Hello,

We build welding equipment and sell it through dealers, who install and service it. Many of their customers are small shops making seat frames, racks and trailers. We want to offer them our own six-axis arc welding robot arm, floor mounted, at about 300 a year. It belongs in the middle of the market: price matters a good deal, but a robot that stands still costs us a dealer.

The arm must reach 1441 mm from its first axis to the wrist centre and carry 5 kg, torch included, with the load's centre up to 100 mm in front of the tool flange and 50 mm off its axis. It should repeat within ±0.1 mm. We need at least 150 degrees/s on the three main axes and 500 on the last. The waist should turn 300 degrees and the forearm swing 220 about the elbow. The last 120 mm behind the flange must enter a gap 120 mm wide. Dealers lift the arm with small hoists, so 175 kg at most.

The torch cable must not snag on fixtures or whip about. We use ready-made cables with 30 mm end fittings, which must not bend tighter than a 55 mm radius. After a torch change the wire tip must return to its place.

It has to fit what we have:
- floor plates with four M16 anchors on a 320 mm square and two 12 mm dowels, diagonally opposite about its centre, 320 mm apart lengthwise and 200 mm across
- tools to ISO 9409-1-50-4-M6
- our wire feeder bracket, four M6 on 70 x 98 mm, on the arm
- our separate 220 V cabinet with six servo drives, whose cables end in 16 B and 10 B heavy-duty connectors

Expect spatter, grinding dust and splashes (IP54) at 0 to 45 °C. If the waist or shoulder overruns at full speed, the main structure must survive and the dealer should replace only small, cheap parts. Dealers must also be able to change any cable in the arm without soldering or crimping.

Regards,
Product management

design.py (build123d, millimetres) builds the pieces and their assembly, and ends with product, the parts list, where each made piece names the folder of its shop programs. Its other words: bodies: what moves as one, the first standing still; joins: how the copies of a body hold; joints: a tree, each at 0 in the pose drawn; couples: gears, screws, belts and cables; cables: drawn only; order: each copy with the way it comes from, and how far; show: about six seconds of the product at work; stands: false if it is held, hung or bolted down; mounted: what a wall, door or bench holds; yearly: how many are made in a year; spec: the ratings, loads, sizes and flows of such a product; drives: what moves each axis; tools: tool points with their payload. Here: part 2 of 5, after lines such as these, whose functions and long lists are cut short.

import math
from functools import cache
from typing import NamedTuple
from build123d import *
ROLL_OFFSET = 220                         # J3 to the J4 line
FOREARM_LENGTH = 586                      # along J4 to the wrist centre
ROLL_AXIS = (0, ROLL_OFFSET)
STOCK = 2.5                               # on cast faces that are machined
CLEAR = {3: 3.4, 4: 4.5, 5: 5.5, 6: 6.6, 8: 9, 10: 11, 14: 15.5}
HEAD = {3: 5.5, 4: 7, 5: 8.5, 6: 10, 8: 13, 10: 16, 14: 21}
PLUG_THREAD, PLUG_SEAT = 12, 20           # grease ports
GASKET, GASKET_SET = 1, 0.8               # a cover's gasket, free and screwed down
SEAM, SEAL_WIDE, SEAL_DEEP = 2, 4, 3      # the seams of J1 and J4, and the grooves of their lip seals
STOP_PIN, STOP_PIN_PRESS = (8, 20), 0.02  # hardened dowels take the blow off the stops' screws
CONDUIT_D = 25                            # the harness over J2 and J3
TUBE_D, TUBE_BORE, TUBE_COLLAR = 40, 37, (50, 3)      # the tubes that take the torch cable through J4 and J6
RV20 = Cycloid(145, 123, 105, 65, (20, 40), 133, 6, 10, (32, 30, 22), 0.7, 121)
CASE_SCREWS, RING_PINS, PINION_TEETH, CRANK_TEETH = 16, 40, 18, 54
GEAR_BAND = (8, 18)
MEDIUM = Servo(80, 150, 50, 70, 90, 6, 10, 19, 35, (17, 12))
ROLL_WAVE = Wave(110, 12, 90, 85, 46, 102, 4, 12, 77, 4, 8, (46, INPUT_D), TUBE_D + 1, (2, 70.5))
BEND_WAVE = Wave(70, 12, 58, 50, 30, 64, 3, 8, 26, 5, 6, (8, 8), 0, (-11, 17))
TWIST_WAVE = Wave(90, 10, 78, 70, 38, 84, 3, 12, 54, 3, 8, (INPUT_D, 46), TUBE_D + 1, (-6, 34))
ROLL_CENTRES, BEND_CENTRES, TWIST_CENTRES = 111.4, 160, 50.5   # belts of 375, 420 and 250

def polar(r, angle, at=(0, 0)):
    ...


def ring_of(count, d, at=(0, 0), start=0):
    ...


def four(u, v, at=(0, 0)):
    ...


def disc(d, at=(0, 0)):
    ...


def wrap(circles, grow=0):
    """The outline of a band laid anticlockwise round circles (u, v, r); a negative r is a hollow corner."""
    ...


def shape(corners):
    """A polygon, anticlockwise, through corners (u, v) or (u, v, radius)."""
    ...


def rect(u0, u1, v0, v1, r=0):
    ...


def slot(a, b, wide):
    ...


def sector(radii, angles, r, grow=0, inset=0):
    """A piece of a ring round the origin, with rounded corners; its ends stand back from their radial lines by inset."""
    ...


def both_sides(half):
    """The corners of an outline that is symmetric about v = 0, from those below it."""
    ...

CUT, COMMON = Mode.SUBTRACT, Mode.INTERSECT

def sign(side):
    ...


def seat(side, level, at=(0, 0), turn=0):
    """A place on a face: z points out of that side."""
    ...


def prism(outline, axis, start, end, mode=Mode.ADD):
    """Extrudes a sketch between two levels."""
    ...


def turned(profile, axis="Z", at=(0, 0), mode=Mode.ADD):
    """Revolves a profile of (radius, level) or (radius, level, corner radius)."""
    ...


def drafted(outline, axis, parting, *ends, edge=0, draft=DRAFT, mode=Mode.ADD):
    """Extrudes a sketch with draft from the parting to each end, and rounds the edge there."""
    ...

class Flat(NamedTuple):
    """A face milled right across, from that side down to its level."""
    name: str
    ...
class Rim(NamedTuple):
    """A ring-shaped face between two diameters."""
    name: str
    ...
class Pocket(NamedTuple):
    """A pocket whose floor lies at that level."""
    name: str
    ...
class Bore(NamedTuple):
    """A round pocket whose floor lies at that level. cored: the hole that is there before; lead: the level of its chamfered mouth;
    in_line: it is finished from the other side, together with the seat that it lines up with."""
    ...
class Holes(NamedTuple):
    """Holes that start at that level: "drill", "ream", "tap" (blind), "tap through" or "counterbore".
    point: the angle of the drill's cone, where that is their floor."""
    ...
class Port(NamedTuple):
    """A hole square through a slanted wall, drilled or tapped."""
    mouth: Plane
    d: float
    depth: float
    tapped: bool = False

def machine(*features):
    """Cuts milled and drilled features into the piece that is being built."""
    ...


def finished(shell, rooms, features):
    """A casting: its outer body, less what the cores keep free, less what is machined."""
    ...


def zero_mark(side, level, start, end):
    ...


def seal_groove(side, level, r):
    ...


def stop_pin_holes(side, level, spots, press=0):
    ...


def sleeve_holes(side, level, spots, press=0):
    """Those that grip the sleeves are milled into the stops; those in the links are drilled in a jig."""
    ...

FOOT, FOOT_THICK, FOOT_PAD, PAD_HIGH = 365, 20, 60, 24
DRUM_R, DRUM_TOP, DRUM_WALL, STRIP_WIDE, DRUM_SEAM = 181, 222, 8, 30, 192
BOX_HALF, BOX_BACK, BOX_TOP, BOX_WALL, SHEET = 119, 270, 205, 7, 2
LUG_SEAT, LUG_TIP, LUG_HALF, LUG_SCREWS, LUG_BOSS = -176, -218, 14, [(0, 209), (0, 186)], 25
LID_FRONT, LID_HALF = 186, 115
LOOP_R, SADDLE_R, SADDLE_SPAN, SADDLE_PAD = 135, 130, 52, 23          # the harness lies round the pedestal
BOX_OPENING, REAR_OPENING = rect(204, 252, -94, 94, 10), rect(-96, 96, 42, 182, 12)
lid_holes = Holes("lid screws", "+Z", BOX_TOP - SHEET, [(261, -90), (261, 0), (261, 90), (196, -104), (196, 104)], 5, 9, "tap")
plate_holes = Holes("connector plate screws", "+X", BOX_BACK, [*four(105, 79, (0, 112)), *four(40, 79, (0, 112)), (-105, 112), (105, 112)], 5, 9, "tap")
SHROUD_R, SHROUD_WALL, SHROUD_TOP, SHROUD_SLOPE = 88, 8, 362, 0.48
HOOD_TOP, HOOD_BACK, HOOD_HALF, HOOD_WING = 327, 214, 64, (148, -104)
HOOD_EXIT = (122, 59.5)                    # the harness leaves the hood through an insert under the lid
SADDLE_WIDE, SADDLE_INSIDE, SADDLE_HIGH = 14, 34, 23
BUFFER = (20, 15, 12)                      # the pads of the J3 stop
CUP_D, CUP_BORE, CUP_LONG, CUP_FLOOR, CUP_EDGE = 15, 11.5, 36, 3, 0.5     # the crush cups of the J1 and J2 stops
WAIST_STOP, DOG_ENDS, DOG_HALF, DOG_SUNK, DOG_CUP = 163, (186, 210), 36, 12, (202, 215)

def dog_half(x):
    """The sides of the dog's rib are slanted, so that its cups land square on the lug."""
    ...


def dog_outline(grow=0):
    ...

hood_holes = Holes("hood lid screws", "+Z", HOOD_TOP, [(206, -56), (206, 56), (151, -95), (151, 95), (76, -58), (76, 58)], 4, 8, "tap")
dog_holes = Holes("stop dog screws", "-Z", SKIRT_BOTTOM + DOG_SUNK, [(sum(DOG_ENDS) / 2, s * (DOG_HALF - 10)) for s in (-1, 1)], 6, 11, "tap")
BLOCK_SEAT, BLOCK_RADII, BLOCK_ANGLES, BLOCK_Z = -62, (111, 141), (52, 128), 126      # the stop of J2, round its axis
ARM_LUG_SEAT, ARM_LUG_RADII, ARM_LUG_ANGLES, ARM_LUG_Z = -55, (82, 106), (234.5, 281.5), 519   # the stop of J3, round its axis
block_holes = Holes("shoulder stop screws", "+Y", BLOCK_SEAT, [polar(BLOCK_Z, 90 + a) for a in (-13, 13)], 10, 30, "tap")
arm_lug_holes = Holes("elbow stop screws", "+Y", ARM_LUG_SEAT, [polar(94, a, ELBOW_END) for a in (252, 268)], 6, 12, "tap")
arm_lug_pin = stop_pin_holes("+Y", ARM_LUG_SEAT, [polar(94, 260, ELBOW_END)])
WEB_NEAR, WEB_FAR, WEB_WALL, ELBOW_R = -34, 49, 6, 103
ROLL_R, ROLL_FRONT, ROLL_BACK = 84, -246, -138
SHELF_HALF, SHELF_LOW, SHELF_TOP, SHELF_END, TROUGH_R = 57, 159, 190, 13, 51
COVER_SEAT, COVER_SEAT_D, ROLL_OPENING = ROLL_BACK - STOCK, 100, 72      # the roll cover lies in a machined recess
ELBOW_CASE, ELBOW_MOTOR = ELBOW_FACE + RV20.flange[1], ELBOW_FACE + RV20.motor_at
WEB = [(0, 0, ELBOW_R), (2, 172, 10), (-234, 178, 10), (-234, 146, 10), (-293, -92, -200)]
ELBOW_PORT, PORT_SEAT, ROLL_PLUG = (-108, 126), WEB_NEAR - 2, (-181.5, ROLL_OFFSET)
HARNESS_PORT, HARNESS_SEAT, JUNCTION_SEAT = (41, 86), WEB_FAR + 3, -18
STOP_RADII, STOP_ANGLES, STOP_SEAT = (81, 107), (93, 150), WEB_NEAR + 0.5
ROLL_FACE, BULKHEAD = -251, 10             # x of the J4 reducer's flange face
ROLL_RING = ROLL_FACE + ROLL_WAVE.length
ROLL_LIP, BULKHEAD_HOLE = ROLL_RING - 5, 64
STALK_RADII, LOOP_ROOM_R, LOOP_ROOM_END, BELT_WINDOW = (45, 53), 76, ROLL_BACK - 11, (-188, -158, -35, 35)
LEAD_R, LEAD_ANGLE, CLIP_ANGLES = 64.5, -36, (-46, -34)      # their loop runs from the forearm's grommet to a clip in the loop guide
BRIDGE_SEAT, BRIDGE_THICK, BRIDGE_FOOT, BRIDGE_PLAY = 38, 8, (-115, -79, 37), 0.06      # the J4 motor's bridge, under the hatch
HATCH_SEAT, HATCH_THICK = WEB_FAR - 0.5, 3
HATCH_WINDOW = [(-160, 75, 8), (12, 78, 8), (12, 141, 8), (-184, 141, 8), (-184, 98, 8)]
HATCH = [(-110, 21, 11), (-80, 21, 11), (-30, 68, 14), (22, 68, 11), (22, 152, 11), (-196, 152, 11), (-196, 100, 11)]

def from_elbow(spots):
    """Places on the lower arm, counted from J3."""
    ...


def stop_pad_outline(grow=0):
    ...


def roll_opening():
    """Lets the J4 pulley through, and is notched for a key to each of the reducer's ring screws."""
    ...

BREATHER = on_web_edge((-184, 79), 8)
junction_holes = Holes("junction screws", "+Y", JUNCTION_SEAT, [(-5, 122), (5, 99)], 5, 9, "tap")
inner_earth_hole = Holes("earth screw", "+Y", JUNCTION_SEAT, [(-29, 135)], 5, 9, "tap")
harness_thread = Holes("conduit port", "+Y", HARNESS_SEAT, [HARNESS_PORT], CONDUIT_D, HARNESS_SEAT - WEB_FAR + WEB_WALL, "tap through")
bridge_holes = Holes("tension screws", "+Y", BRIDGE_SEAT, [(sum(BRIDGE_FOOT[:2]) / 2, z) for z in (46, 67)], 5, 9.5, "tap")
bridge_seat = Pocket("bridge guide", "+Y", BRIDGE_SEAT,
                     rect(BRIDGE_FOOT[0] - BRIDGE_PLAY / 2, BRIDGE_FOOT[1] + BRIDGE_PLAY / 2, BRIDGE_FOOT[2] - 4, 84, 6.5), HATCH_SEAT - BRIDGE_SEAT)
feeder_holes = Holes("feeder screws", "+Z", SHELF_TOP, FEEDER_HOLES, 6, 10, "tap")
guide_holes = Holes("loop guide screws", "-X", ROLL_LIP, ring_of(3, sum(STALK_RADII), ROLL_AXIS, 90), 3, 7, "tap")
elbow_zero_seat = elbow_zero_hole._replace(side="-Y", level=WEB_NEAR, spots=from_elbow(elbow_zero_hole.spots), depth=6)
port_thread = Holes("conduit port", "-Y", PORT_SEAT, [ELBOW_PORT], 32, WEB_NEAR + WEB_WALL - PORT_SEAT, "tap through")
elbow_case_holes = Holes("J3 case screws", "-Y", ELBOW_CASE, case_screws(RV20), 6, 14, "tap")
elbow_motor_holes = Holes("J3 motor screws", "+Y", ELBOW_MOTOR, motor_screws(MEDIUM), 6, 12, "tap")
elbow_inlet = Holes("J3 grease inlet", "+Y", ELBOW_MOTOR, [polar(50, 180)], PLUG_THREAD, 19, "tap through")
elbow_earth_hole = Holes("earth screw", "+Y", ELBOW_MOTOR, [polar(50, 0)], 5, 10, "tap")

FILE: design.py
stop_pad_holes = Holes("stop pad screws", "-Y", STOP_SEAT, [polar(94, 101.5), polar(94, 141.5)], 6, 10, "tap")
stop_pad_pin = stop_pin_holes("-Y", STOP_SEAT, [polar(94, sum(STOP_ANGLES) / 2)])
hatch_holes = Holes("hatch screws", "+Y", HATCH_SEAT, [(-190, 120), (-148, 68), (-97, 26.5), (-37, 70.5), (17, 85), (17, 134), (-85, 145.5)], 4, 8, "tap")
bulkhead_holes = Holes("J4 ring screws", "-X", ROLL_RING, ring_of(ROLL_WAVE.ring_count, ROLL_WAVE.ring_circle, ROLL_AXIS, 22.5), CLEAR[4], BULKHEAD)
bulkhead_back = Rim("ring screw seat", "+X", ROLL_RING + BULKHEAD, ROLL_WAVE.ring_circle + 9, BULKHEAD_HOLE - 4, ROLL_AXIS)
roll_cover_seat = Rim("roll cover seat", "+X", COVER_SEAT, COVER_SEAT_D, ROLL_OPENING - 4, ROLL_AXIS)
roll_cover_holes = Holes("roll cover screws", "+X", COVER_SEAT, ring_of(8, 87, ROLL_AXIS), 4, 7, "tap")
roll_vent_hole = Holes("vent", "+X", ROLL_BACK, [polar(63, 193, ROLL_AXIS)], 16, ROLL_BACK - LOOP_ROOM_END, "tap through")
roll_plug_hole = Holes("grease port of the loop guide", "-Y", 1 - ROLL_R, [ROLL_PLUG], PLUG_THREAD, 8, "tap through")
elbow_cuts = [
    Bore("J3 case seat", "-Y", ELBOW_CASE, RV20.flange_d + 1, 8, cored=114),
    Bore("J3 case bore", "-Y", ELBOW_CASE + 24, RV20.pilot_d, 24, cored=RV20.pilot_d - 2 * STOCK, lead=ELBOW_CASE),
    Pocket("stop pad seat", "-Y", STOP_SEAT, stop_pad_outline(0.5)),
    elbow_case_holes, stop_pad_holes, stop_pad_pin, elbow_zero_seat,
    zero_mark("-Y", WEB_NEAR, (-81, 0), (-76, 0))._replace(name="witness mark"),
    Bore("port seat", "-Y", PORT_SEAT, 52, STOCK, ELBOW_PORT),
    port_thread,
    Bore("plug seat", "-Y", roll_plug_hole.level, 22, 3, ROLL_PLUG),
    roll_plug_hole,
    zero_mark("-Y", -ROLL_R - 3, (ROLL_FRONT - 4, ROLL_OFFSET), (ROLL_FRONT + 0.5, ROLL_OFFSET)),
    Holes("bracket hole", "-Y", -ROLL_R - 3, [(ROLL_FRONT + 8, ROLL_OFFSET)], 6, 6, "tap"),
    Holes("clip hole", "-Y", -SHELF_HALF, [(0, 178)], 6, 10, "tap"),
    *[Pocket("feeder land", side, sign(side) * 38, rect(-104, 22, SHELF_TOP, SHELF_TOP + 22, 10.5), SHELF_HALF - 38) for side in ("-Y", "+Y")],
    Bore("J3 motor seat", "+Y", ELBOW_MOTOR, 125, STOCK, cored=60),
    Bore("J3 motor bore", "+Y", ELBOW_MOTOR - 20, MEDIUM.pilot_d, 20, cored=MEDIUM.pilot_d - 2 * STOCK, lead=ELBOW_MOTOR, in_line=True),
    Pocket("hatch seat", "+Y", HATCH_SEAT, offset(shape(HATCH), 0.5).face()),
    bridge_seat,
    Bore("port seat", "+Y", HARNESS_SEAT, CONDUIT_D + 13, STOCK, HARNESS_PORT),
    elbow_motor_holes, elbow_inlet, elbow_earth_hole, hatch_holes, harness_thread, bridge_holes,
    Rim("J4 face", "-X", ROLL_FRONT, 2 * ROLL_R + 14, 140, ROLL_AXIS),
    Bore("J4 ring seat", "-X", ROLL_RING, ROLL_WAVE.ring_d, ROLL_RING - ROLL_LIP, ROLL_AXIS, BULKHEAD_HOLE - 4, ROLL_LIP),
    bulkhead_holes, guide_holes,
]
elbow_jig_cuts = [feeder_holes, junction_holes, inner_earth_hole, roll_cover_holes, roll_vent_hole, Port(BREATHER, 12, 11, True)]


@cache
def elbow_shell():
    with BuildPart() as run_out:      # the roll housing blends into the shelf
        drafted(rect(ROLL_BACK - 20, 0, SHELF_LOW - 40, SHELF_TOP - 0.2), "Y", 0, -ROLL_R - 2, ROLL_R + 2)
        turned([(0, ROLL_BACK - 12), (ROLL_R + 0.3, ROLL_BACK - 12), (ROLL_R - 2, ROLL_BACK + 2, 25), (SHELF_HALF, ROLL_BACK + 32), (0, ROLL_BACK + 32)],
               "X", ROLL_AXIS, COMMON)
    with BuildPart() as shell:
        drafted(wrap(WEB), "Y", 0, WEB_NEAR, WEB_FAR, edge=7)
        turned([(0, ROLL_FRONT - STOCK - 2), (ROLL_R, ROLL_FRONT - STOCK - 2), (ROLL_R + 1, ROLL_BACK, 8), (0, ROLL_BACK)], "X", ROLL_AXIS)
        drafted(rect(-170, SHELF_END, SHELF_LOW, SHELF_TOP, 4), "Y", 0, -SHELF_HALF, SHELF_HALF, edge=2)
        add(run_out.part)
        drafted(rect(-92, 8, SHELF_LOW + 10, SHELF_TOP + STOCK + 1, 2), "Y", 0, 0.5 - SHELF_HALF, SHELF_HALF - 0.5)
        drafted(disc(CONDUIT_D + 11, HARNESS_PORT), "Y", 0, HARNESS_SEAT + STOCK)
        drafted(disc(121), "Y", 0, ELBOW_MOTOR + STOCK)
        drafted(disc(48, ELBOW_PORT), "Y", 0, PORT_SEAT - STOCK)
        prism(stop_pad_outline(), "Y", WEB_NEAR + 1, STOP_SEAT - STOCK)
        prism(shape(HATCH), "Y", WEB_FAR - 1, HATCH_SEAT + STOCK)
        drafted(rect(ROLL_FRONT - STOCK, ROLL_FRONT + 15, ROLL_OFFSET - 11, ROLL_OFFSET + 11, 3), "Y", -70, -ROLL_R - 3)     # zero mark
    return shell.part


@cache
def elbow_rooms():
    near, far = WEB_NEAR + WEB_WALL, WEB_FAR - WEB_WALL
    with BuildPart() as hollow:
        prism(wrap(WEB, -WEB_WALL - 1), "Y", near, far)
        prism(rect(-300, 100, SHELF_LOW + 9, 300), "Y", -60, 60, CUT)
        prism(disc(2 * (TROUGH_R + WEB_WALL), ROLL_AXIS), "X", ROLL_BACK - 13, 60, CUT)
        prism(rect(-300, BELT_WINDOW[0], 130, 300), "Y", -60, 60, CUT)
        prism(disc(2 * STALK_RADII[1] + 8, ROLL_AXIS), "X", -300, ROLL_BACK, CUT)
        prism(disc(154), "Y", -60, 60, CUT)
        for spot in hatch_holes.spots:
            prism(disc(13, spot), "Y", HATCH_SEAT - 13, 60, CUT)
        for spot in stop_pad_holes.spots + stop_pad_pin.spots + elbow_zero_seat.spots:
            prism(disc(16, spot), "Y", -60, STOP_SEAT + 15, CUT)
        for spot in junction_holes.spots + inner_earth_hole.spots:
            prism(disc(14, spot), "Y", -60, JUNCTION_SEAT, CUT)
        prism(rect(BRIDGE_FOOT[0] - 8, BRIDGE_FOOT[1] + 8, BRIDGE_FOOT[2] - 9, 80, 6), "Y", BRIDGE_SEAT - 15, 60, CUT)
        prism(shape(HATCH_WINDOW), "Y", 20, WEB_FAR + 25)
        face, (inner, outer), hole, back = ROLL_FRONT - STOCK, STALK_RADII, BULKHEAD_HOLE / 2, bulkhead_back.level + STOCK
        turned([(0, face - 20), (ROLL_R + 8, face - 20), (ROLL_R + 8, face), (LOOP_ROOM_R, face), (LOOP_ROOM_R, LOOP_ROOM_END, 3),
                (outer, LOOP_ROOM_END, 3), (outer, ROLL_LIP), (40, ROLL_LIP), (40, ROLL_RING - STOCK), (hole, ROLL_RING - STOCK), (hole, back),
                (inner, back, 2), (inner, COVER_SEAT - 12, 2), (0, COVER_SEAT - 12)], "X", ROLL_AXIS)
        prism(rect(*BELT_WINDOW, 5), "Z", ROLL_OFFSET - 60, ROLL_OFFSET - 20)
        prism(disc(21, (31, 161)), "X", LOOP_ROOM_END - 6, ROLL_BACK + 12)      # the leads pass through the back wall
        prism(roll_opening(), "X", COVER_SEAT - 15, ROLL_BACK)
        prism(disc(2 * TROUGH_R, ROLL_AXIS), "X", ROLL_BACK, SHELF_END + 20)
        prism(rect(-90, 90, SHELF_TOP + 0.5, ROLL_OFFSET + 90), "X", ROLL_BACK, ROLL_BACK + 20)
    with BuildPart() as grease:    # grease room of J3
        bore, pilot = RV20.pilot_d / 2 - STOCK, MEDIUM.pilot_d / 2 - STOCK
        turned([(0, WEB_NEAR - 25), (70, WEB_NEAR - 25), (70, ELBOW_CASE - STOCK), (bore, ELBOW_CASE - STOCK), (bore, -4), (70, 4, 5), (70, 36, 6),
                (pilot, 36), (pilot, ELBOW_MOTOR + 25), (0, ELBOW_MOTOR + 25)], "Y")
    return hollow.part, grease.part


def make_elbow_housing():
    return finished(elbow_shell(), elbow_rooms(), [*elbow_cuts, bulkhead_back, roll_cover_seat, *elbow_jig_cuts])


# ================================================================ forearm
FORE_HALF, FORE_RIM, FORE_WALL, FORK_HALF, CROTCH = 73, 79, 6, 45, 112
FORE_BACK, ROOT_R, MOUTH_D = FOREARM_LENGTH + ROLL_FRONT - SEAM, 83, 68
ROLL_SEAT = FOREARM_LENGTH + ROLL_FACE
BELT_SLOPE = 15.5
BEND_MOTOR = polar(BEND_CENTRES, BELT_SLOPE)
FORE_SIDE = [(0, 0, 49), (208, -76, -76), (300, -120, 15), (328, -120, 15), (250, 54, 54), (217, 53, 55), (-4, 300, -250)]
COVER = [(0, 0, 43), (*BEND_MOTOR, 39), (22, 237.5, -195)]
COVER_THICK, COVER_LAP, POCKET_FLOOR = 3, 7.5, 52
COVER_SCREWS = [polar(39.3, a) for a in (105, 165, 225, 285)] + [polar(35.3, a, BEND_MOTOR) for a in (-75, 15, 100)] + [(87, -14.5), (75, 45.5)]
PLATE_THICK, PLATE_SCREWS, MOTOR_WINDOW = 5, four(5.5, 25), (22, 20.5)       # sliding plates of the wrist motors
AXLE_PILOT, AXLE_CIRCLE = 44, 52           # the J5 ring screws are driven through the stub axle's bore
ROLL_SEAL_R, CHANNEL_R, CHANNEL_WIDE = 76, 13.5, 39      # the torch cable's channel is open below, and its crown lies under the J5 motor
# The slot in the root passes a plug of 15 beside the four other leads; a cored duct leads from it up into the beam
LEAD_SLOT, LEAD_DUCT, LEAD_DUCT_Y = (17, 12), [(251, 16), (294, -25), (294, 16)], (41, 62)
# In the far pocket, counted along the belt from J5 and across it: the screws of the band clamp, of the wrist's socket, and of two earth wires
BAND_CLAMP_SCREWS, SOCKET_SCREWS, FOREARM_EARTHS = [(43.5, -23), (50.5, -23)], [(93, -12), (105, -12)], [(118, 13), (63, 8)]
BEND_ZERO, BEND_ZERO_D = polar(35.5, BELT_SLOPE), 6       # J5 is at zero when a pin goes from the far pocket into the wrist


def along_belt(u, v):
    """A place on the forearm's side, from the J5 motor along its belt."""
    return polar(v, BELT_SLOPE + 90, polar(u, BELT_SLOPE, BEND_MOTOR))


def pocket_holes(name, spots, d):
    return Holes(name, "+Y", POCKET_FLOOR, [along_belt(u - BEND_CENTRES, v) for u, v in spots], d, POCKET_FLOOR - FORK_HALF, "tap through")


def lead_slot(grow=0, longer=0):
    wide, pitch = LEAD_SLOT
    return slot((-pitch / 2 - longer, 0), (pitch / 2 + longer, 0), wide + 2 * grow)


roll_flange_holes = Holes("J4 flange screws", "+X", ROLL_SEAT, ring_of(ROLL_WAVE.count, ROLL_WAVE.circle), 4, 10, "tap")
bend_flange_holes = Holes("J5 flange screws", "-Y", -POCKET_FLOOR, ring_of(BEND_WAVE.count, BEND_WAVE.circle, start=BELT_SLOPE),
                          3, POCKET_FLOOR - FORK_HALF, "tap through")
bend_plate_holes = Holes("motor plate screws", "-Y", -POCKET_FLOOR, [along_belt(*spot) for spot in PLATE_SCREWS],
                         4, POCKET_FLOOR - FORK_HALF, "tap through")
axle_holes = Holes("stub axle screws", "+Y", POCKET_FLOOR, ring_of(4, AXLE_CIRCLE, start=45), 4, POCKET_FLOOR - FORK_HALF, "tap through")
cover_holes = [Holes("cover screws", side, sign(side) * FORE_RIM, COVER_SCREWS, 3, 7, "tap") for side in ("-Y", "+Y")]
forearm_earth_holes = pocket_holes("earth screws", FOREARM_EARTHS, 4)
band_holes = pocket_holes("band clamp and socket screws", BAND_CLAMP_SCREWS + SOCKET_SCREWS, 3)
ROOT_WALL = ROLL_SEAT - 15
forearm_cuts = [
    Rim("root face", "+X", FORE_BACK, 2 * ROOT_R + 12, 104),
    Bore("J4 flange seat", "+X", ROLL_SEAT, ROLL_WAVE.flange_d, FORE_BACK + STOCK - ROLL_SEAT, lead=FORE_BACK),
    Bore("guide tube collar", "+X", ROLL_SEAT - TUBE_COLLAR[1], TUBE_COLLAR[0] + 0.2, TUBE_COLLAR[1]),
    Bore("guide tube bore", "+X", ROLL_SEAT - 17, TUBE_D + 0.1, 14),
    seal_groove("+X", FORE_BACK, ROLL_SEAL_R),
    Pocket("lead slot", "+X", ROOT_WALL - 5, Pos(polar(LEAD_R, LEAD_ANGLE)) * Rot(0, 0, LEAD_ANGLE + 90) * lead_slot(), FORE_BACK - ROOT_WALL + 5),
    roll_flange_holes,
    zero_mark("-Y", -ROOT_R - 3, (FORE_BACK - 4, 0), (FORE_BACK + 3, 0)),
    *[Flat("cover seat", side, sign(side) * FORE_RIM, wrap(COVER, 6)) for side in ("-Y", "+Y")],
    *[Pocket("belt pocket", side, sign(side) * POCKET_FLOOR, wrap(COVER, -COVER_LAP), FORE_RIM - POCKET_FLOOR) for side in ("-Y", "+Y")],
    Bore("J5 reducer bore", "-Y", 1 - FORK_HALF, BEND_WAVE.body_d, 8, cored=52, lead=-POCKET_FLOOR),
    Bore("stub axle bore", "+Y", FORK_HALF - 1, AXLE_PILOT, 8, lead=POCKET_FLOOR, in_line=True),
    Holes("zero pin hole", "+Y", POCKET_FLOOR, [BEND_ZERO], BEND_ZERO_D, POCKET_FLOOR - FORK_HALF + 1, "ream"),
    bend_plate_holes, axle_holes, forearm_earth_holes, *cover_holes,
]


@cache
def forearm_shell():
    with BuildPart() as shell:
        drafted(wrap(FORE_SIDE), "Y", 0, -ROOT_R, ROOT_R)
        prism(wrap([(0, -6, FORE_HALF), (0, 120, FORE_HALF)]), "X", -60, FORE_BACK + 20, COMMON)
        cheeks = [face for face in shell.faces()
                  if abs(face.normal_at().Y) > 0.9 or face.geom_type == GeomType.CYLINDER and face.bounding_box().min.Z < -78]
        rim = [edge for face in cheeks for edge in face.edges() if sum(edge in other.edges() for other in cheeks) == 1]
        fillet(rim, 8)
        turned([(0, 288), (70, 288), (ROOT_R, 324, 20), (ROOT_R, FORE_BACK + STOCK + 2), (0, FORE_BACK + STOCK + 2)], "X")
        drafted(wrap(COVER, 4), "Y", -60, -FORE_RIM - STOCK)
        drafted(wrap(COVER, 4), "Y", 60, FORE_RIM + STOCK)
        drafted(rect(FORE_BACK - 11, FORE_BACK + STOCK, -10, 10, 3), "Y", -70, -ROOT_R - 3)      # zero mark
    return shell.part


@cache
def forearm_rooms():
    mouth, wall_x = MOUTH_D / 2, ROOT_WALL
    channel = [(0, 176), (CHANNEL_R - 1.2, 176), (mouth, 250, 80), (mouth, wall_x, 4), (0, wall_x)]
    crotch = shape([(-80, -80), (CROTCH, -80), (CROTCH, 48, 30), (CROTCH + 18, 100), (-80, 100)])
    groove_ends = (0, CHANNEL_R - CHANNEL_WIDE / 2), (0, -21)
    with BuildPart() as hollow:
        prism(wrap(FORE_SIDE, -FORE_WALL - 2), "Y", -FORK_HALF, FORK_HALF)
        prism(wrap(FORE_SIDE, -FORE_WALL - 3) & rect(204, 400, -100, 200), "Y", FORE_WALL - FORE_HALF, FORE_HALF - FORE_WALL)
        prism(offset(crotch, FORE_WALL, kind=Kind.INTERSECTION, mode=Mode.PRIVATE).face(), "Y", -100, 100, CUT)
        prism(rect(-100, 100, -100, 14), "X", 200, 400, CUT)
        turned([(0, 174), (CHANNEL_R + 4.3, 174), (mouth + FORE_WALL, 245, 80), (mouth + FORE_WALL, 400), (0, 400)], "X", mode=CUT)
        prism(slot(*groove_ends, CHANNEL_WIDE + 11), "X", CROTCH, 215, CUT)
        turned([(mouth + FORE_WALL, 292, 5), (64, 292, 5), (ROOT_R - 8, wall_x, 5), (mouth + FORE_WALL, wall_x, 5)], "X")
        turned(channel, "X")
        prism(slot(*groove_ends, CHANNEL_WIDE), "X", CROTCH - 10, 212)
        prism(shape(LEAD_DUCT), "Y", *LEAD_DUCT_Y)
        prism(crotch, "Y", -FORK_HALF, FORK_HALF)
        prism(shape([(*along_belt(u, v), 4) for u, v in four(*MOTOR_WINDOW)]), "Y", -60, 60)
        prism(disc(52), "Y", -60, 0)
        prism(rect(170, 215, 22, 70, 5), "Y", FORK_HALF - 1, FORE_HALF - FORE_WALL)      # the leads come from the beam into the far pocket
        for s in (-1, 1):
            prism(wrap(COVER, -COVER_LAP - STOCK), "Y", s * (POCKET_FLOOR + STOCK), s * (FORE_RIM + 25))
    with BuildPart() as end:
        prism(disc(2 * ROOT_R + 20), "X", FORE_BACK + STOCK, FORE_BACK + 25)
    return hollow.part, end.part


def make_forearm():
    return finished(forearm_shell(), forearm_rooms(), forearm_cuts + [bend_flange_holes, band_holes])


# ================================================================ wrist body
HEAD_FRONT, HEAD_BACK, HEAD_R, BROW_BACK, TAIL = -146, -110, 50, -70, 47
EAR_HALF, EAR_BOSS, EAR_INSIDE, EAR_R = 38, 43, 24, 42
BOX_LOW, BOX_HIGH = 20, 79
BEND_FACE = -POCKET_FLOOR - BEND_WAVE.flange              # y of the J5 reducer's flange face
BEND_RING = BEND_FACE + BEND_WAVE.length
TWIST_FACE, TWIST_FLOOR = -142, -113       # seats of the J6 reducer and of its motor's plate
# A sealed 6805 is pressed onto the stub axle (k5), and floats in the far ear (G7)
BEARING, BEARING_PRESS, BEARING_PLAY = (25, 37, 7), 0.01, 0.02
RING_SEAT, LINER_SPIGOT = -EAR_INSIDE - 0.5, 46
# The J5 ring is centred by its seat in the near ear; a diamond pin, relieved toward the axis, clocks it and takes its torque
PIN_PRESS, BEND_DOWEL, BEND_DOWEL_R = 0.02, (6, 12), 19
RING_DOWEL, CAP_DOWEL_AT = 3, (37, 46)     # a diamond pin clocks the tool flange on the J6 ring, a dowel the cap with its zero mark on the wrist
FLOOR_END, DUCT_Y, DUCT_R = -20, 19, 22    # behind the motor the tail cover is the box's floor, and hides the leads along the far ear
CROWN = [(22, BOX_HIGH - 16, 20), (0, BOX_HIGH - 14.5, 20), (-22, BOX_HIGH - 16, 20)]
HEAD_SECTION = [(0, 0, HEAD_R), *CROWN]
BROW_SECTION = [(36, BOX_LOW + 6, 6), *CROWN, (-36, BOX_LOW + 6, 6), (0, BOX_LOW + 5, 6)]
NEAR_EAR = [(0, 0, EAR_R), (TAIL + 2, 33, 3), (TAIL + 2, BOX_HIGH - 3, 3), (-112, BOX_HIGH - 3, 3), (-112, BOX_LOW + 4, 3), (-71, BOX_LOW - 9, -10)]
CAP_SCREWS = [(-36.5, 58), (36.5, 58)]

# Of the twelve holes in the J6 flange three are empty, where the belt passes, and two take the cap's long screws
twist_flange_holes = Holes("J6 flange screws", "-X", TWIST_FACE, [polar(TWIST_WAVE.circle / 2, a) for a in (0, 30, 150, 180, 210, 270, 330)], 3, 8, "tap")
nose_holes = twist_flange_holes._replace(name="long cap screws", spots=[polar(TWIST_WAVE.circle / 2, a) for a in (240, 300)])
twist_plate_holes = Holes("motor plate screws", "-X", TWIST_FLOOR, [(v, TWIST_CENTRES + u) for u, v in PLATE_SCREWS], 4, 8.5, "tap")
cap_holes = Holes("cap screws", "-X", HEAD_FRONT, CAP_SCREWS, 3, 7, "tap")
ear_holes = Holes("J5 ring screws", "-Y", BEND_RING, ring_of(BEND_WAVE.ring_count, BEND_WAVE.ring_circle), CLEAR[5], RING_SEAT - BEND_RING)
tail_holes = Holes("tail cover screws", "+X", TAIL, four(29, 13, (0, 52)), 3, 7, "tap")
wrist_earth_hole = Holes("earth screw", "+X", 30, [(-12, 66)], 4, 8, "tap")
bend_dowel_hole = Holes("J5 dowel hole", "-Y", BEND_RING, [(0, BEND_DOWEL_R)], BEND_DOWEL[0] - PIN_PRESS, BEND_DOWEL[1] / 2 + 0.5, "ream")
cap_dowel_hole = Holes("cap dowel hole", "-X", HEAD_FRONT, [CAP_DOWEL_AT], RING_DOWEL - PIN_PRESS, 5.5, "ream")
# Reamed with the ring's seat; the bearing's seat is bored in line with it
axis_hole = Holes("reference hole", "-Y", BEND_RING, [(0, 0)], 10, -BEND_RING - EAR_INSIDE + STOCK, "ream")
head_plug_hole = Holes("blanked hole", "-Y", 2 - HEAD_R, [(-135, 7)], 6, 6.5, "tap")
wrist_cuts = [
    Flat("cap face", "-X", HEAD_FRONT, wrap(HEAD_SECTION, 2)),
    Bore("J6 flange seat", "-X", TWIST_FACE, TWIST_WAVE.flange_d, TWIST_FACE - HEAD_FRONT, cored=52, lead=HEAD_FRONT),
    Pocket("belt pocket", "-X", TWIST_FLOOR, wrap([(0, 0, 34), (38, 18, -6.5), (25, 57, 6.5), (17, 66.5, 6.5),
                                                   (-17, 66.5, 6.5), (-25, 57, 6.5), (-38, 18, -6.5)]), TWIST_FLOOR - HEAD_FRONT),
    twist_flange_holes, nose_holes, twist_plate_holes, cap_holes, cap_dowel_hole,
    Bore("liner seat", "-X", HEAD_BACK + 6, LINER_SPIGOT, HEAD_BACK + 6 - TWIST_FLOOR, cored=LINER_SPIGOT - 2 * STOCK, lead=TWIST_FLOOR),
    Bore("near boss", "-Y", -EAR_BOSS, 2 * EAR_R + 2, STOCK),
    Bore("J5 ring seat", "-Y", BEND_RING, BEND_WAVE.ring_d, EAR_BOSS + BEND_RING, lead=-EAR_BOSS),
    ear_holes, bend_dowel_hole, axis_hole,
    Bore("plug seat", "-Y", head_plug_hole.level, 15, 2, head_plug_hole.spots[0]),
    head_plug_hole,
    Bore("far boss", "+Y", EAR_BOSS, 2 * EAR_R + 2, STOCK, cored=28),
    Bore("bearing seat", "+Y", EAR_INSIDE - 1, BEARING[1] + BEARING_PLAY, EAR_BOSS - EAR_INSIDE + 1, cored=28, lead=EAR_BOSS),
    Bore("ring screw seat", "+Y", RING_SEAT, BEARING[1] - 1, STOCK),
    Holes("zero pin hole", "+Y", EAR_BOSS, [BEND_ZERO], BEND_ZERO_D, 6, "ream"),
    Flat("tail face", "+X", TAIL, rect(-EAR_HALF - 1, EAR_HALF + 1, 10, BOX_HIGH + 2)),
    tail_holes, wrist_earth_hole,
]


@cache
def wrist_shell():
    with BuildPart() as head:
        prism(wrap(HEAD_SECTION), "X", HEAD_FRONT - STOCK - 2, HEAD_BACK + 2)
        prism(shape(both_sides([(HEAD_FRONT - 10, -60), (HEAD_BACK - 0.5, -60), (HEAD_BACK + 1, 0)])), "Z", -60, 100, COMMON)
    with BuildPart() as shell:
        drafted(wrap(NEAR_EAR), "Y", 0, -EAR_HALF, EAR_HALF)
        prism(wrap([(25, -60, 14), (25, 64, 14), (0, 65, 14), (-25, 64, 14), (-25, -60, 14)]), "X", -120, 60, COMMON)
        drafted(shape([(-115, -EAR_R + 0.5), (0, -EAR_R + 0.5), (0, 30), (-115, 30)]), "Y", 0, EAR_HALF)
        drafted(disc(2 * EAR_R - 2), "Y", 0, -EAR_BOSS - STOCK, EAR_BOSS + STOCK)
        drafted(rect(-115, -100, -EAR_R + 0.5, 30), "Y", 0, -EAR_INSIDE - 2)
        add(head.part)
        prism(wrap(BROW_SECTION, -0.3), "X", HEAD_BACK - 5, BROW_BACK)
    return shell.part


@cache
def wrist_rooms():
    with BuildPart() as hollow:
        # open between the ears, and on the near side behind the head
        prism(shape([(HEAD_BACK, -70), (70, -70), (70, 72.5), (FLOOR_END, 72.5), (FLOOR_END, BOX_LOW + 1), (HEAD_BACK + 5, BOX_LOW + 1),
                     (HEAD_BACK + 5, -36), (HEAD_BACK, -41)]), "Y", -EAR_INSIDE, EAR_INSIDE)
        prism(rect(HEAD_BACK - 0.6, -72, -70, BOX_LOW - 3), "Y", -60, -EAR_INSIDE)
        prism(rect(FLOOR_END - 6, FLOOR_END, -DUCT_R, BOX_LOW + 2), "Y", DUCT_Y, EAR_INSIDE + 1, CUT)
        prism(disc(BEARING[1] - 3), "Y", -EAR_INSIDE - 1, RING_SEAT + STOCK, CUT)
        # the J6 motor's tunnel
        prism(rect(-31, 31, 26.5, 72.5, 9), "X", -100, 10)
        (u, v), (y, z) = MOTOR_WINDOW, wrist_earth_hole.spots[0]
        prism(rect(-v, v, TWIST_CENTRES - u, TWIST_CENTRES + u, 4), "X", TWIST_FLOOR - STOCK, -99)
        prism(rect(y - 6, y + 6, z - 5.5, z + 8), "X", wrist_earth_hole.level - 12, wrist_earth_hole.level, CUT)
        prism(disc(LINER_SPIGOT - 2 * STOCK), "X", HEAD_FRONT, HEAD_BACK + 6)
        prism(rect(-v, v, 10, TWIST_CENTRES + u - 2, 6), "X", HEAD_FRONT - STOCK, TWIST_FLOOR - STOCK)
        prism(disc(62), "X", HEAD_FRONT - STOCK, TWIST_FLOOR - STOCK)
        prism(disc(30), "Y", 0, EAR_BOSS + 20)
        prism(rect(-60, 60, -60, 90), "X", HEAD_FRONT - 25, HEAD_FRONT - STOCK)
        prism(rect(-46, 46, 14, 90), "X", TAIL + STOCK, TAIL + 25)
    return (hollow.part,)


def make_wrist_body():
    return finished(wrist_shell(), wrist_rooms(), wrist_cuts)


# ================================================================ covers and plates
# Han 16 B for power above, Han 10 B for the encoders below: their places, and half the pitch of their screws
CONNECTORS, CONNECTOR_HALVES, CONNECTOR_ROW = [(35, 148), (35, 92)], [51.5, 41.5], 16
CONNECTOR_SCREWS = [spot for at, half in zip(CONNECTORS, CONNECTOR_HALVES) for spot in four(half, CONNECTOR_ROW, at)]
CLINCH_HOLE, STANDOFF_HOLE, STANDOFF_LONG = 5.4, 4.2, 10
EARTH_STUD = (35, 55)
BOARD_AT, BOARD_SIZE, BOARD_HOLES, BOARD_THICK, BOARD_PLUG = (-60, 112), (64, 110), (28, 51), 1.6, -42
BATTERY_WAYS, BATTERY_HIGH, BATTERY_PEG, BATTERY_PEGS = (-14, 0, 14), 3, 2, (-7, 7)      # the board's socket for three plugs, and its pegs
CELL_X, CELL_PLUS, HOLDER_PEGS = 11, -6, [(-6, 2.75), (6, 49.23)]      # two AA holders
TORCH_CABLE_HOLE, HATCH_HOLE, HATCH_HOLE_AT, HATCH_WAYS = TUBE_D + 6, 30, (-5, 94), (-4, 4)
PLATE_SLIDE = 1.5                          # travel each way that tensions a belt
SADDLE_FOOT, BEND_R = 7, 2
# Place and size of each cable under a saddle
BUNDLE = [((-10.5, 4.5), 9), ((-12, -5.5), 6), ((-0.5, 4.5), 9), ((1, -5.5), 6), ((10, 4.5), 10), ((10, -5.5), 8), ((-5.5, -5.5), 4.5)]


def plate(outline, thick, *openings):
    """A flat piece of sheet with its openings."""
    with BuildPart() as flat:
        extrude(outline, thick, dir=(0, 0, 1))
        for opening in openings:
            extrude(opening, thick, dir=(0, 0, 1), mode=CUT)
    return flat.part


def screw_holes(holes):
    return [disc(CLEAR[holes.d], spot) for spot in holes.spots]


def box_lid_outline():
    return rect(LID_FRONT, BOX_BACK + GASKET_SET, -LID_HALF, LID_HALF, 2)


def make_box_lid():
    return plate(box_lid_outline(), SHEET, *screw_holes(lid_holes))


def make_box_lid_gasket():
    return plate(box_lid_outline(), GASKET, BOX_OPENING, *screw_holes(lid_holes))


def connector_cutout(half, less=0, at=(0, 0)):
    u, v = half - 8.5 - less, CONNECTOR_ROW + 1.5 - less
    return rect(at[0] - u, at[0] + u, at[1] - v, at[1] + v, 2)


def make_connector_plate():
    return plate(rect(-LID_HALF, LID_HALF, FOOT_THICK + 2, BOX_TOP + GASKET_SET, 3), SHEET, *screw_holes(plate_holes), disc(CLEAR[6], EARTH_STUD),
                 *[connector_cutout(half, at=at) for at, half in zip(CONNECTORS, CONNECTOR_HALVES)],
                 *[disc(CLINCH_HOLE, spot) for spot in CONNECTOR_SCREWS],
                 *[disc(STANDOFF_HOLE, spot) for spot in four(*BOARD_HOLES, BOARD_AT)])


def make_connector_gasket():
    return plate(rect(-LID_HALF, LID_HALF, FOOT_THICK + 2, lid_holes.level, 3), GASKET, REAR_OPENING, *screw_holes(plate_holes))


def hood_lid_outline():
    return shape(both_sides([(67, -74, 3), (*HOOD_WING, 5), (HOOD_BACK + 1, -HOOD_HALF, 8)])) - disc(2 * (SHROUD_R - SHROUD_WALL + 1))


def make_hood_lid():
    return plate(hood_lid_outline(), SHEET, *screw_holes(hood_holes))


def make_hood_gasket():
    (x, y), half = HOOD_EXIT, SADDLE_INSIDE / 2
    return plate(hood_lid_outline(), GASKET, rect(98, 199, -52, 52, 10), rect(x - half, x + half, 40, y + SADDLE_WIDE / 2), *screw_holes(hood_holes))


def roll_cover_plate(thick, opening):
    return plate(disc(COVER_SEAT_D - 1, ROLL_AXIS), thick, opening, *screw_holes(roll_cover_holes))


def make_roll_cover():
    return roll_cover_plate(SHEET, disc(TORCH_CABLE_HOLE, ROLL_AXIS))


def make_roll_gasket():
    return roll_cover_plate(GASKET, roll_opening())

def make_roll_motor_hatch():
    """Opens on the J4 belt, its tension screws and every plug in the elbow; the J3 leads pass through it"""
    return plate(offset(shape(HATCH), -0.5).face(), HATCH_THICK, disc(HATCH_HOLE, HATCH_HOLE_AT), *screw_holes(hatch_holes))


def make_hatch_gasket():
    return plate(offset(shape(HATCH), -0.5).face(), GASKET, shape(HATCH_WINDOW), bridge_seat.outline, *screw_holes(hatch_holes))


def make_forearm_cover():
    return plate(wrap(COVER), COVER_THICK, *screw_holes(cover_holes[0]))


def make_forearm_gasket():
    return plate(wrap(COVER), GASKET, wrap(COVER, -COVER_LAP), *screw_holes(cover_holes[0]))


GUIDE_R, GUIDE_WALL, GUIDE_GAP = 57, 3, 0.5
# The lead spool stands on a boss in the tail cover's duct, on a screw and a peg
SPOOL_TURN, SPOOL_FOOT, SPOOL_SCREW, SPOOL_PEG, PEG_D, INSERT = Rot(0, 50, 0), EAR_INSIDE - GUIDE_GAP, (4.3, 0), (4.3, 5.8), 2.6, (4, 4)


def make_tail_cover():
    """Closes the J6 motor's box in a quarter round, which the torch cable lies on as J5 lifts, and keeps the leads from it in a duct.
    It is bedded in liquid gasket"""
    half, back, under, front = EAR_INSIDE - GUIDE_GAP, TAIL + GUIDE_WALL, BOX_LOW + 1 - GUIDE_GAP, FLOOR_END - 6
    low, lid, duct = under - GUIDE_WALL, DUCT_Y - GUIDE_GAP, DUCT_R - 2.5
    with BuildPart() as cover:
        prism(rect(1 - EAR_HALF, EAR_HALF - 1, 28, BOX_HIGH - 3, 10), "X", TAIL, back)
        prism(rect(-half, half, 0, BOX_HIGH), "X", TAIL, back, CUT)
        prism(shape([(front, low), (back, low, GUIDE_R), (back, BOX_HIGH, GUIDE_WALL - 0.5), (TAIL, BOX_HIGH), (TAIL, under, GUIDE_R - GUIDE_WALL),
                     (front, under)]), "Y", -half, half)
        for s in (-1, 1):
            prism(shape([(0, low + 1), (back, 28), (back, 72), (12, 72)]), "Y", s * half, s * (half - 2.5))
        prism(shape([(front, -DUCT_R), (DUCT_R, -DUCT_R, DUCT_R), (DUCT_R, 26.5), (0, under), (front, under)]), "Y", lid - 2, half)
        prism(shape([(front - 1, -duct), (duct, -duct, duct), (duct, 12), (11, 19), (11, 75), (front - 1, 75)]), "Y", lid, half, CUT)
        prism(rect(front - 1, FLOOR_END + GUIDE_GAP, -DUCT_R - 1, 0), "Y", lid, half, CUT)
        add(SPOOL_TURN * seat("-Y", SPOOL_FOOT) * plate(slot(SPOOL_SCREW, SPOOL_PEG, 8.5), SPOOL_FOOT - lid + 1))
        machine(tail_holes._replace(level=back, d=CLEAR[3], depth=GUIDE_WALL, kind="drill"),
                Holes("insert", "+Y", SPOOL_FOOT, [SPOOL_SCREW], INSERT[0], INSERT[1] + 1, frame=SPOOL_TURN),
                Holes("peg hole", "+Y", SPOOL_FOOT, [SPOOL_PEG], PEG_D + 0.4, 4, frame=SPOOL_TURN))
    return cover.part


def make_cable_saddle():
    """Squeezes the insert onto the harness. The one in the base is reached down through the hood, with J1 at 90 degrees"""
    inside, top, end = SADDLE_INSIDE / 2, SADDLE_HIGH, SADDLE_SPAN / 2 + SADDLE_FOOT
    half = [(end, 0), (end, SHEET), (inside + SHEET, SHEET, BEND_R), (inside + SHEET, top + SHEET, BEND_R + SHEET)]
    under = [(inside, top, BEND_R), (inside, 0, BEND_R + SHEET)]
    flip = lambda corners: [(-u, *rest) for u, *rest in reversed(corners)]
    with BuildPart() as saddle:
        prism(shape(half + flip(half) + flip(under) + under), "Y", -SADDLE_WIDE / 2, SADDLE_WIDE / 2)
        with Locations((-SADDLE_SPAN / 2, 0), (SADDLE_SPAN / 2, 0)):
            Hole(CLEAR[5] / 2, 2 * SHEET)
    return saddle.part


def make_battery_board():
    """Keeps the six encoders' turn counts alive"""
    u, v = BOARD_SIZE
    return plate(rect(-u / 2, u / 2, -v / 2, v / 2), BOARD_THICK, *[disc(3.2, spot) for spot in four(*BOARD_HOLES)],
                 *[disc(2.64, (s * CELL_X + u, CELL_PLUS + v)) for s in (-1, 1) for u, v in HOLDER_PEGS],
                 *[disc(BATTERY_PEG, (u, BOARD_PLUG)) for u in BATTERY_PEGS])


# ================================================================ guides of the wrist's leads
SLEEVE_D, LOOP_LEGS = 14.5, (-240, -160)      # the sleeve round the five leads at J4, and x of the two legs of their U
CHUTE_RADII, CHUTE_WALLS, CHUTE_FLANGE, MOULD_DRAFT = (56.6, 72.1), (2, 1.7), 2, 0.6
CHUTE_ROOT_R, SHUT_OFF = 0.9, 4            # fillets at the flange, and degrees that the ends of the belt's opening lean
CHUTE_FLOOR = LOOP_LEGS[1] + 7.5
CHUTE_BACK = CHUTE_FLOOR + CHUTE_WALLS[0]
chute_grease_hole = Holes("grease hole", "-Y", -LOOP_ROOM_R, [(ROLL_PLUG[0], 0)], 4, 6)


def chute_profile():
    """The loop guide's two sides: the one that faces the forearm, from its flange outward, and the one that faces the housing."""
    (inner, outer), lean = CHUTE_RADII, math.tan(math.radians(MOULD_DRAFT))
    front, mouth, flange = ROLL_FRONT + 0.5, ROLL_FACE + ROLL_WAVE.flange + 5, ROLL_LIP - CHUTE_FLANGE
    hole, inside, outside = STALK_RADII[0] - 1, inner - CHUTE_WALLS[0], outer + CHUTE_WALLS[1]
    bore = inside - lean * (CHUTE_BACK - ROLL_LIP)
    return ([(hole, ROLL_LIP), (hole, flange), (bore, flange, CHUTE_ROOT_R), (bore + lean * (flange - mouth), mouth),
             (inner - lean * (CHUTE_FLOOR - mouth), mouth, 0.8), (inner, CHUTE_FLOOR, 1.5), (outer, CHUTE_FLOOR, 1.5),
             (outer + lean * (CHUTE_FLOOR - front), front, 0.8)],
            [(outside + lean * (CHUTE_BACK - front), front), (outside, CHUTE_BACK, 3), (inside, CHUTE_BACK, 3), (bore, ROLL_LIP, CHUTE_ROOT_R)])


def belt_opening():
    start, _ = CLIP_ANGLES
    with BuildPart() as opening:
        drafted(shape([(-32, -30), (-32, -90), polar(120, start), polar(40, start)]), "X", CHUTE_BACK + 1, BELT_WINDOW[0] + 2, draft=SHUT_OFF)
    return opening.part


def loop_guide_moulding():
    (inner, outer), (start, end), leg, (toward_forearm, toward_housing) = CHUTE_RADII, CLIP_ANGLES, LOOP_LEGS[1], chute_profile()
    with BuildPart() as clip:
        for wall, s in ((inner - 0.8, 1), (outer + 0.8, -1)):
            grip = LEAD_R - s * (SLEEVE_D / 2 - 0.3)
            turned([(wall, CHUTE_FLOOR + 0.5), (wall, leg - 14), (grip - s * 0.1, leg - 3), (grip + s * 0.1, CHUTE_FLOOR + 0.5)][::s], "X")
        drafted(shape([(0, 0), polar(2 * outer, start + 2), polar(2 * outer, end)]), "X", CHUTE_BACK, leg - 15, mode=COMMON)
    with BuildPart() as guide:
        turned(toward_forearm + toward_housing, "X")
        add(clip.part)
        add(belt_opening(), mode=CUT)
        machine(guide_holes._replace(level=ROLL_LIP - CHUTE_FLANGE, d=CLEAR[3], depth=CHUTE_FLANGE, kind="drill", frame=Pos(0, 0, -ROLL_OFFSET)),
                Holes("holes for a cable tie", "+X", CHUTE_BACK, [polar(LEAD_R + s * 4, end + 4) for s in (-1, 1)], 3, CHUTE_WALLS[0]))
    return guide.part


def make_loop_guide():
    """A smooth, greased chute that the loop rolls in, clear of the raw casting. It is open where the J4 belt crosses it, which the fold
    never reaches; beside that opening two pads grip the sleeve's fixed end, and a tie holds it down."""
    return finished(loop_guide_moulding(), [], [chute_grease_hole])


# Across J5 the J6 leads and the wrist's earth are three flat bands, edge to edge, in a coil like a clock's spring
BAND, BAND_BEND_R, BAND_LEVELS, BAND_SLIT = 2, 7, (64, 70.5, 76), 1.8
SPOOL_TUBE, SPOOL_FLOOR, SPOOL_RADII, SPOOL_TOP = (7.3, 9.1), (58.7, 60.2), (15, 17, 34.5), FORE_RIM - 0.5
SPOOL_POST, CLAMP_SLIT = (11.1, 0), (40, 54, -31)


def make_lead_spool():
    """Turns with the wrist. It takes the bands through the stub axle without twist, and round a post onto its drum; its slit grips them."""
    (bore, tube), (under, floor), (inside, drum, rim), post = SPOOL_TUBE, SPOOL_FLOOR, SPOOL_RADII, 2 * BAND_BEND_R - BAND
    with BuildPart() as spool:
        turned([(0, SPOOL_FOOT), (tube - 0.5, SPOOL_FOOT), (tube, SPOOL_FOOT + 0.5), (tube, under), (rim, under), (rim, floor), (drum, floor),
                (drum, SPOOL_TOP), (inside, SPOOL_TOP), (inside, floor), (bore, floor, 1), (bore, SPOOL_FOOT + 2), (0, SPOOL_FOOT + 2)], "Y")
        prism(rect(-tube - 1, 1.2, -tube - 1, tube + 1), "Y", SPOOL_FOOT, EAR_BOSS - BEARING[2] - 1, CUT)
        prism(disc(PEG_D, SPOOL_PEG), "Y", SPOOL_FOOT - 3, SPOOL_FOOT)
        prism(disc(post + 2 * BAND_SLIT, SPOOL_POST) & rect(0, rim, -rim, 0), "Y", floor, SPOOL_TOP, CUT)
        prism(disc(post, SPOOL_POST) - disc(2 * bore + 5), "Y", floor, SPOOL_TOP)
        machine(Holes("screw hole", "+Y", SPOOL_FOOT + 2, [SPOOL_SCREW], CLEAR[3], 2),
                Holes("notch for the zero pin", "+Y", floor, [BEND_ZERO], BEND_ZERO_D + 2, floor - under, frame=SPOOL_TURN.inverse()))
    return spool.part


def make_band_clamp():
    """Grips the coil's outer end in the forearm's far pocket."""
    start, end, v = CLAMP_SLIT
    with BuildPart() as clamp:
        prism(rect(start, end, v - 2.8, v + 12, 2), "Y", POCKET_FLOOR, POCKET_FLOOR + 3)
        prism(rect(start, end, v - 2.8, v + 4, 2), "Y", POCKET_FLOOR, SPOOL_TOP)
        prism(rect(start, end, v - BAND_SLIT / 2, v + BAND_SLIT / 2), "Y", SPOOL_FLOOR[1], SPOOL_TOP, CUT)
        machine(Holes("screw holes", "+Y", POCKET_FLOOR + 3, BAND_CLAMP_SCREWS, CLEAR[3], 3))
    return clamp.part


# ================================================================ stops
class Block(NamedTuple):
    """A small piece milled from bar: an outline square to that axis between two levels, and what is cut into it."""
    outline: Face
    axis: str
    low: float
    high: float
    cuts: list


def milled(block):
    with BuildPart() as piece:
        prism(block.outline, block.axis, block.low, block.high)
        machine(*block.cuts)
    return piece.part


def counterbored(side, level, spots, d, high, grip):
    """Holes for cap screws through a piece of that height, which leave grip under their heads."""
    return [Holes("screw holes", side, level, spots, CLEAR[d], high),
            Holes("counterbores", side, level, spots, HEAD[d] + 1, high - grip, "counterbore")]


def on_ends(angles, inset, spot):
    """Places on the two ends of a curved stop, which stand back by inset from its radial lines."""
    return [Rot(0, 0, angle) * seat(side, -sign(side) * inset, spot) for side, angle in zip(("-Y", "+Y"), angles)]


def cup_holes(places):
    return [Holes("cup screw", "+Z", 0, [(0, 0)], 4, 6.2, "tap", place) for place in places]


# The drives brake the arm within its ranges. If J1 or J2 overruns at full speed, stretched out and with 5 kg, arm and rotor bring 340 or 290 J
# to its stop, where a steel cup folds at 25 kN (28 at the most) over 18 mm: 450 J, enough for J1's 365 with a 6 kg feeder. It is then renewed; the drive's peak torque alone leaves it whole.
# At 28 kN the sleeves bear on the base with 280 MPa and on the arm with 170, and the lug's screws take 22 kN each.
# J3 brings 40 J, which its polyurethane pad takes
LUG_LONG, LUG_GRIP, LUG_BOTTOM = LUG_SEAT - LUG_TIP, 16, 173
DOG_THICK, DOG_GRIP, DOG_CUP_Z = DOG_SUNK - 1, 4.5, dog_holes.level - DOG_CUP[1]
DOG_HIGH = DOG_CUP_Z + CUP_D / 2
BLOCK_HIGH, BLOCK_GRIP, BLOCK_CUP = 38, 17, (123, -29)
PAD_THICK, ARM_LUG_HIGH, SMALL_GRIP = 19, 17, 10
DOG_CUPS = [Pos(DOG_CUP[0], sign(side) * dog_half(DOG_CUP[0]), DOG_CUP_Z) * Rot(0, 0, sign(side) * (180 - WAIST_STOP)) * seat(side, 0)
            for side in ("+Y", "-Y")]
BLOCK_CUPS = on_ends(BLOCK_ANGLES, CUP_LONG, BLOCK_CUP)

waist_lug = Block(shape([(0, LUG_BOTTOM), (0, DRUM_TOP + 0.5), (-LUG_LONG, DRUM_TOP + 0.5, 2), (-LUG_LONG, 200, 3), (-13, LUG_BOTTOM, 3)]),
                  "Y", -LUG_HALF, LUG_HALF,
                  [*counterbored("-X", -LUG_LONG, LUG_SCREWS, 10, LUG_LONG, LUG_GRIP), sleeve_holes("+X", 0, LUG_SCREWS, STOP_PIN_PRESS)])
dog_cuts = counterbored("+Z", DOG_THICK, dog_holes.spots, 6, DOG_THICK, DOG_GRIP)
dog_rib = shape(both_sides([(x, -dog_half(x)) for x in DOG_ENDS]))
shoulder_stop = Block(sector(BLOCK_RADII, BLOCK_ANGLES, 1, inset=CUP_LONG), "Z", -BLOCK_HIGH, 0,
                      [*counterbored("-Z", -BLOCK_HIGH, block_holes.spots, 10, BLOCK_HIGH, BLOCK_GRIP),
                       sleeve_holes("+Z", 0, block_holes.spots, STOP_PIN_PRESS)])
elbow_stop_pad = Block(stop_pad_outline(), "Z", 0, PAD_THICK,
                       [*counterbored("+Z", PAD_THICK, stop_pad_holes.spots, 6, PAD_THICK, SMALL_GRIP),
                        stop_pin_holes("-Z", 0, stop_pad_pin.spots, STOP_PIN_PRESS)])
elbow_stop_lug = Block(sector(ARM_LUG_RADII, ARM_LUG_ANGLES, 2, inset=BUFFER[2]), "Z", -ARM_LUG_HIGH, 0,
                       [*counterbored("-Z", -ARM_LUG_HIGH, from_elbow(arm_lug_holes.spots), 6, ARM_LUG_HIGH, SMALL_GRIP),
                        stop_pin_holes("+Z", 0, from_elbow(arm_lug_pin.spots), STOP_PIN_PRESS)])


def make_waist_stop_lug():
    return milled(waist_lug)


def make_waist_stop_dog():
    """Hangs under the hood, and its cups meet the lug at 163 degrees each way"""
    with BuildPart() as dog:
        prism(dog_outline(), "Z", 0, DOG_THICK)
        prism(dog_rib, "Z", DOG_THICK, DOG_HIGH)
        machine(*dog_cuts, *cup_holes(DOG_CUPS))
    return dog.part


def make_shoulder_stop():
    """Its cups land square on the turret's neck at 74 degrees back and 150 forward"""
    with BuildPart() as stop:
        add(milled(shoulder_stop))
        machine(*cup_holes(BLOCK_CUPS))
    return stop.part


def make_crush_cup():
    """Soft steel that folds at an even force"""
    r, bore, hole = CUP_D / 2, CUP_BORE / 2, CLEAR[4] / 2
    with BuildPart() as cup:
        turned([(hole, 0), (r, 0), (r, CUP_LONG - CUP_EDGE), (r - CUP_EDGE, CUP_LONG), (bore, CUP_LONG), (bore, CUP_FLOOR), (hole, CUP_FLOOR)])
    return cup.part


def make_elbow_stop_pad():
    return milled(elbow_stop_pad)


def make_elbow_stop_lug():
    """Its buffers land flat on the ends of the stop pad at 84.5 degrees down and 171.5 up"""
    return milled(elbow_stop_lug)


# ================================================================ drive parts
PINION_START, PINION_HUB_D, PINION_SCREW, BACKLASH = 7, 32, 5, 0.06
ROLL_BELT_X, BEND_BELT_Y, TWIST_BELT_X = -175, -71, -130.5        # middle planes of the belts
AXLE_FLANGE, AXLE_BORE = (61, 4), 19


def gear_outline(module, teeth):
    """Involute teeth of 20 degrees, the first along +x."""
    pitch_r, tip_r, root_r = (module * (teeth / 2 + k) for k in (0, 1, -1.25))
    base_r = pitch_r * math.cos(math.radians(20))

    def half_angle(r):
        involute = lambda a: math.tan(a) - a
        roll = math.acos(min(base_r / r, 1))
        return math.degrees((math.pi * module - BACKLASH) / 4 / pitch_r + involute(math.radians(20)) - involute(roll))

    start = max(base_r, root_r)
    flank = [start, (start + tip_r) / 2, tip_r]
    edges = []
    for k in range(teeth):
        middle, next_middle = 360 * k / teeth, 360 * (k + 1) / teeth
        rising, falling = ([polar(r, middle + way * half_angle(r)) for r in flank] for way in (-1, 1))
        gap = [falling[0], polar(root_r, middle + half_angle(start)), polar(root_r, next_middle - half_angle(start)),
               polar(start, next_middle - half_angle(start))]
        gap = gap if start > root_r else gap[1:3]
        edges += [Edge.make_three_point_arc(*rising), Edge.make_line(rising[2], falling[2]), Edge.make_three_point_arc(*falling[::-1])]
        edges += [Edge.make_line(a, b) for a, b in zip(gap, gap[1:])]
    return Face(Wire(edges))


def pinion_profile(rv, motor):
    """Outside and inside of an input pinion's blank, from the toothed end."""
    tip, shank = rv.module * (PINION_TEETH / 2 + 1), math.floor(rv.module * (PINION_TEETH - 2.5) - 0.3) / 2
    teeth_end, floor, end = GEAR_BAND[1] + 1, rv.motor_at - motor.shaft, rv.motor_at - 9
    hub, bore, hole = PINION_HUB_D / 2, motor.shaft_d / 2, CLEAR[PINION_SCREW] / 2
    outside = [(tip - 0.5, PINION_START), (tip, PINION_START + 0.5), (tip, teeth_end), (shank, teeth_end + 3), (shank, floor - 14),
               (hub, floor - 6), (hub, end - 0.6), (hub - 0.6, end)]
    inside = [(hole, PINION_START), (hole, floor), (bore, floor), (bore, end - 0.6), (bore + 0.6, end)]
    return outside, inside
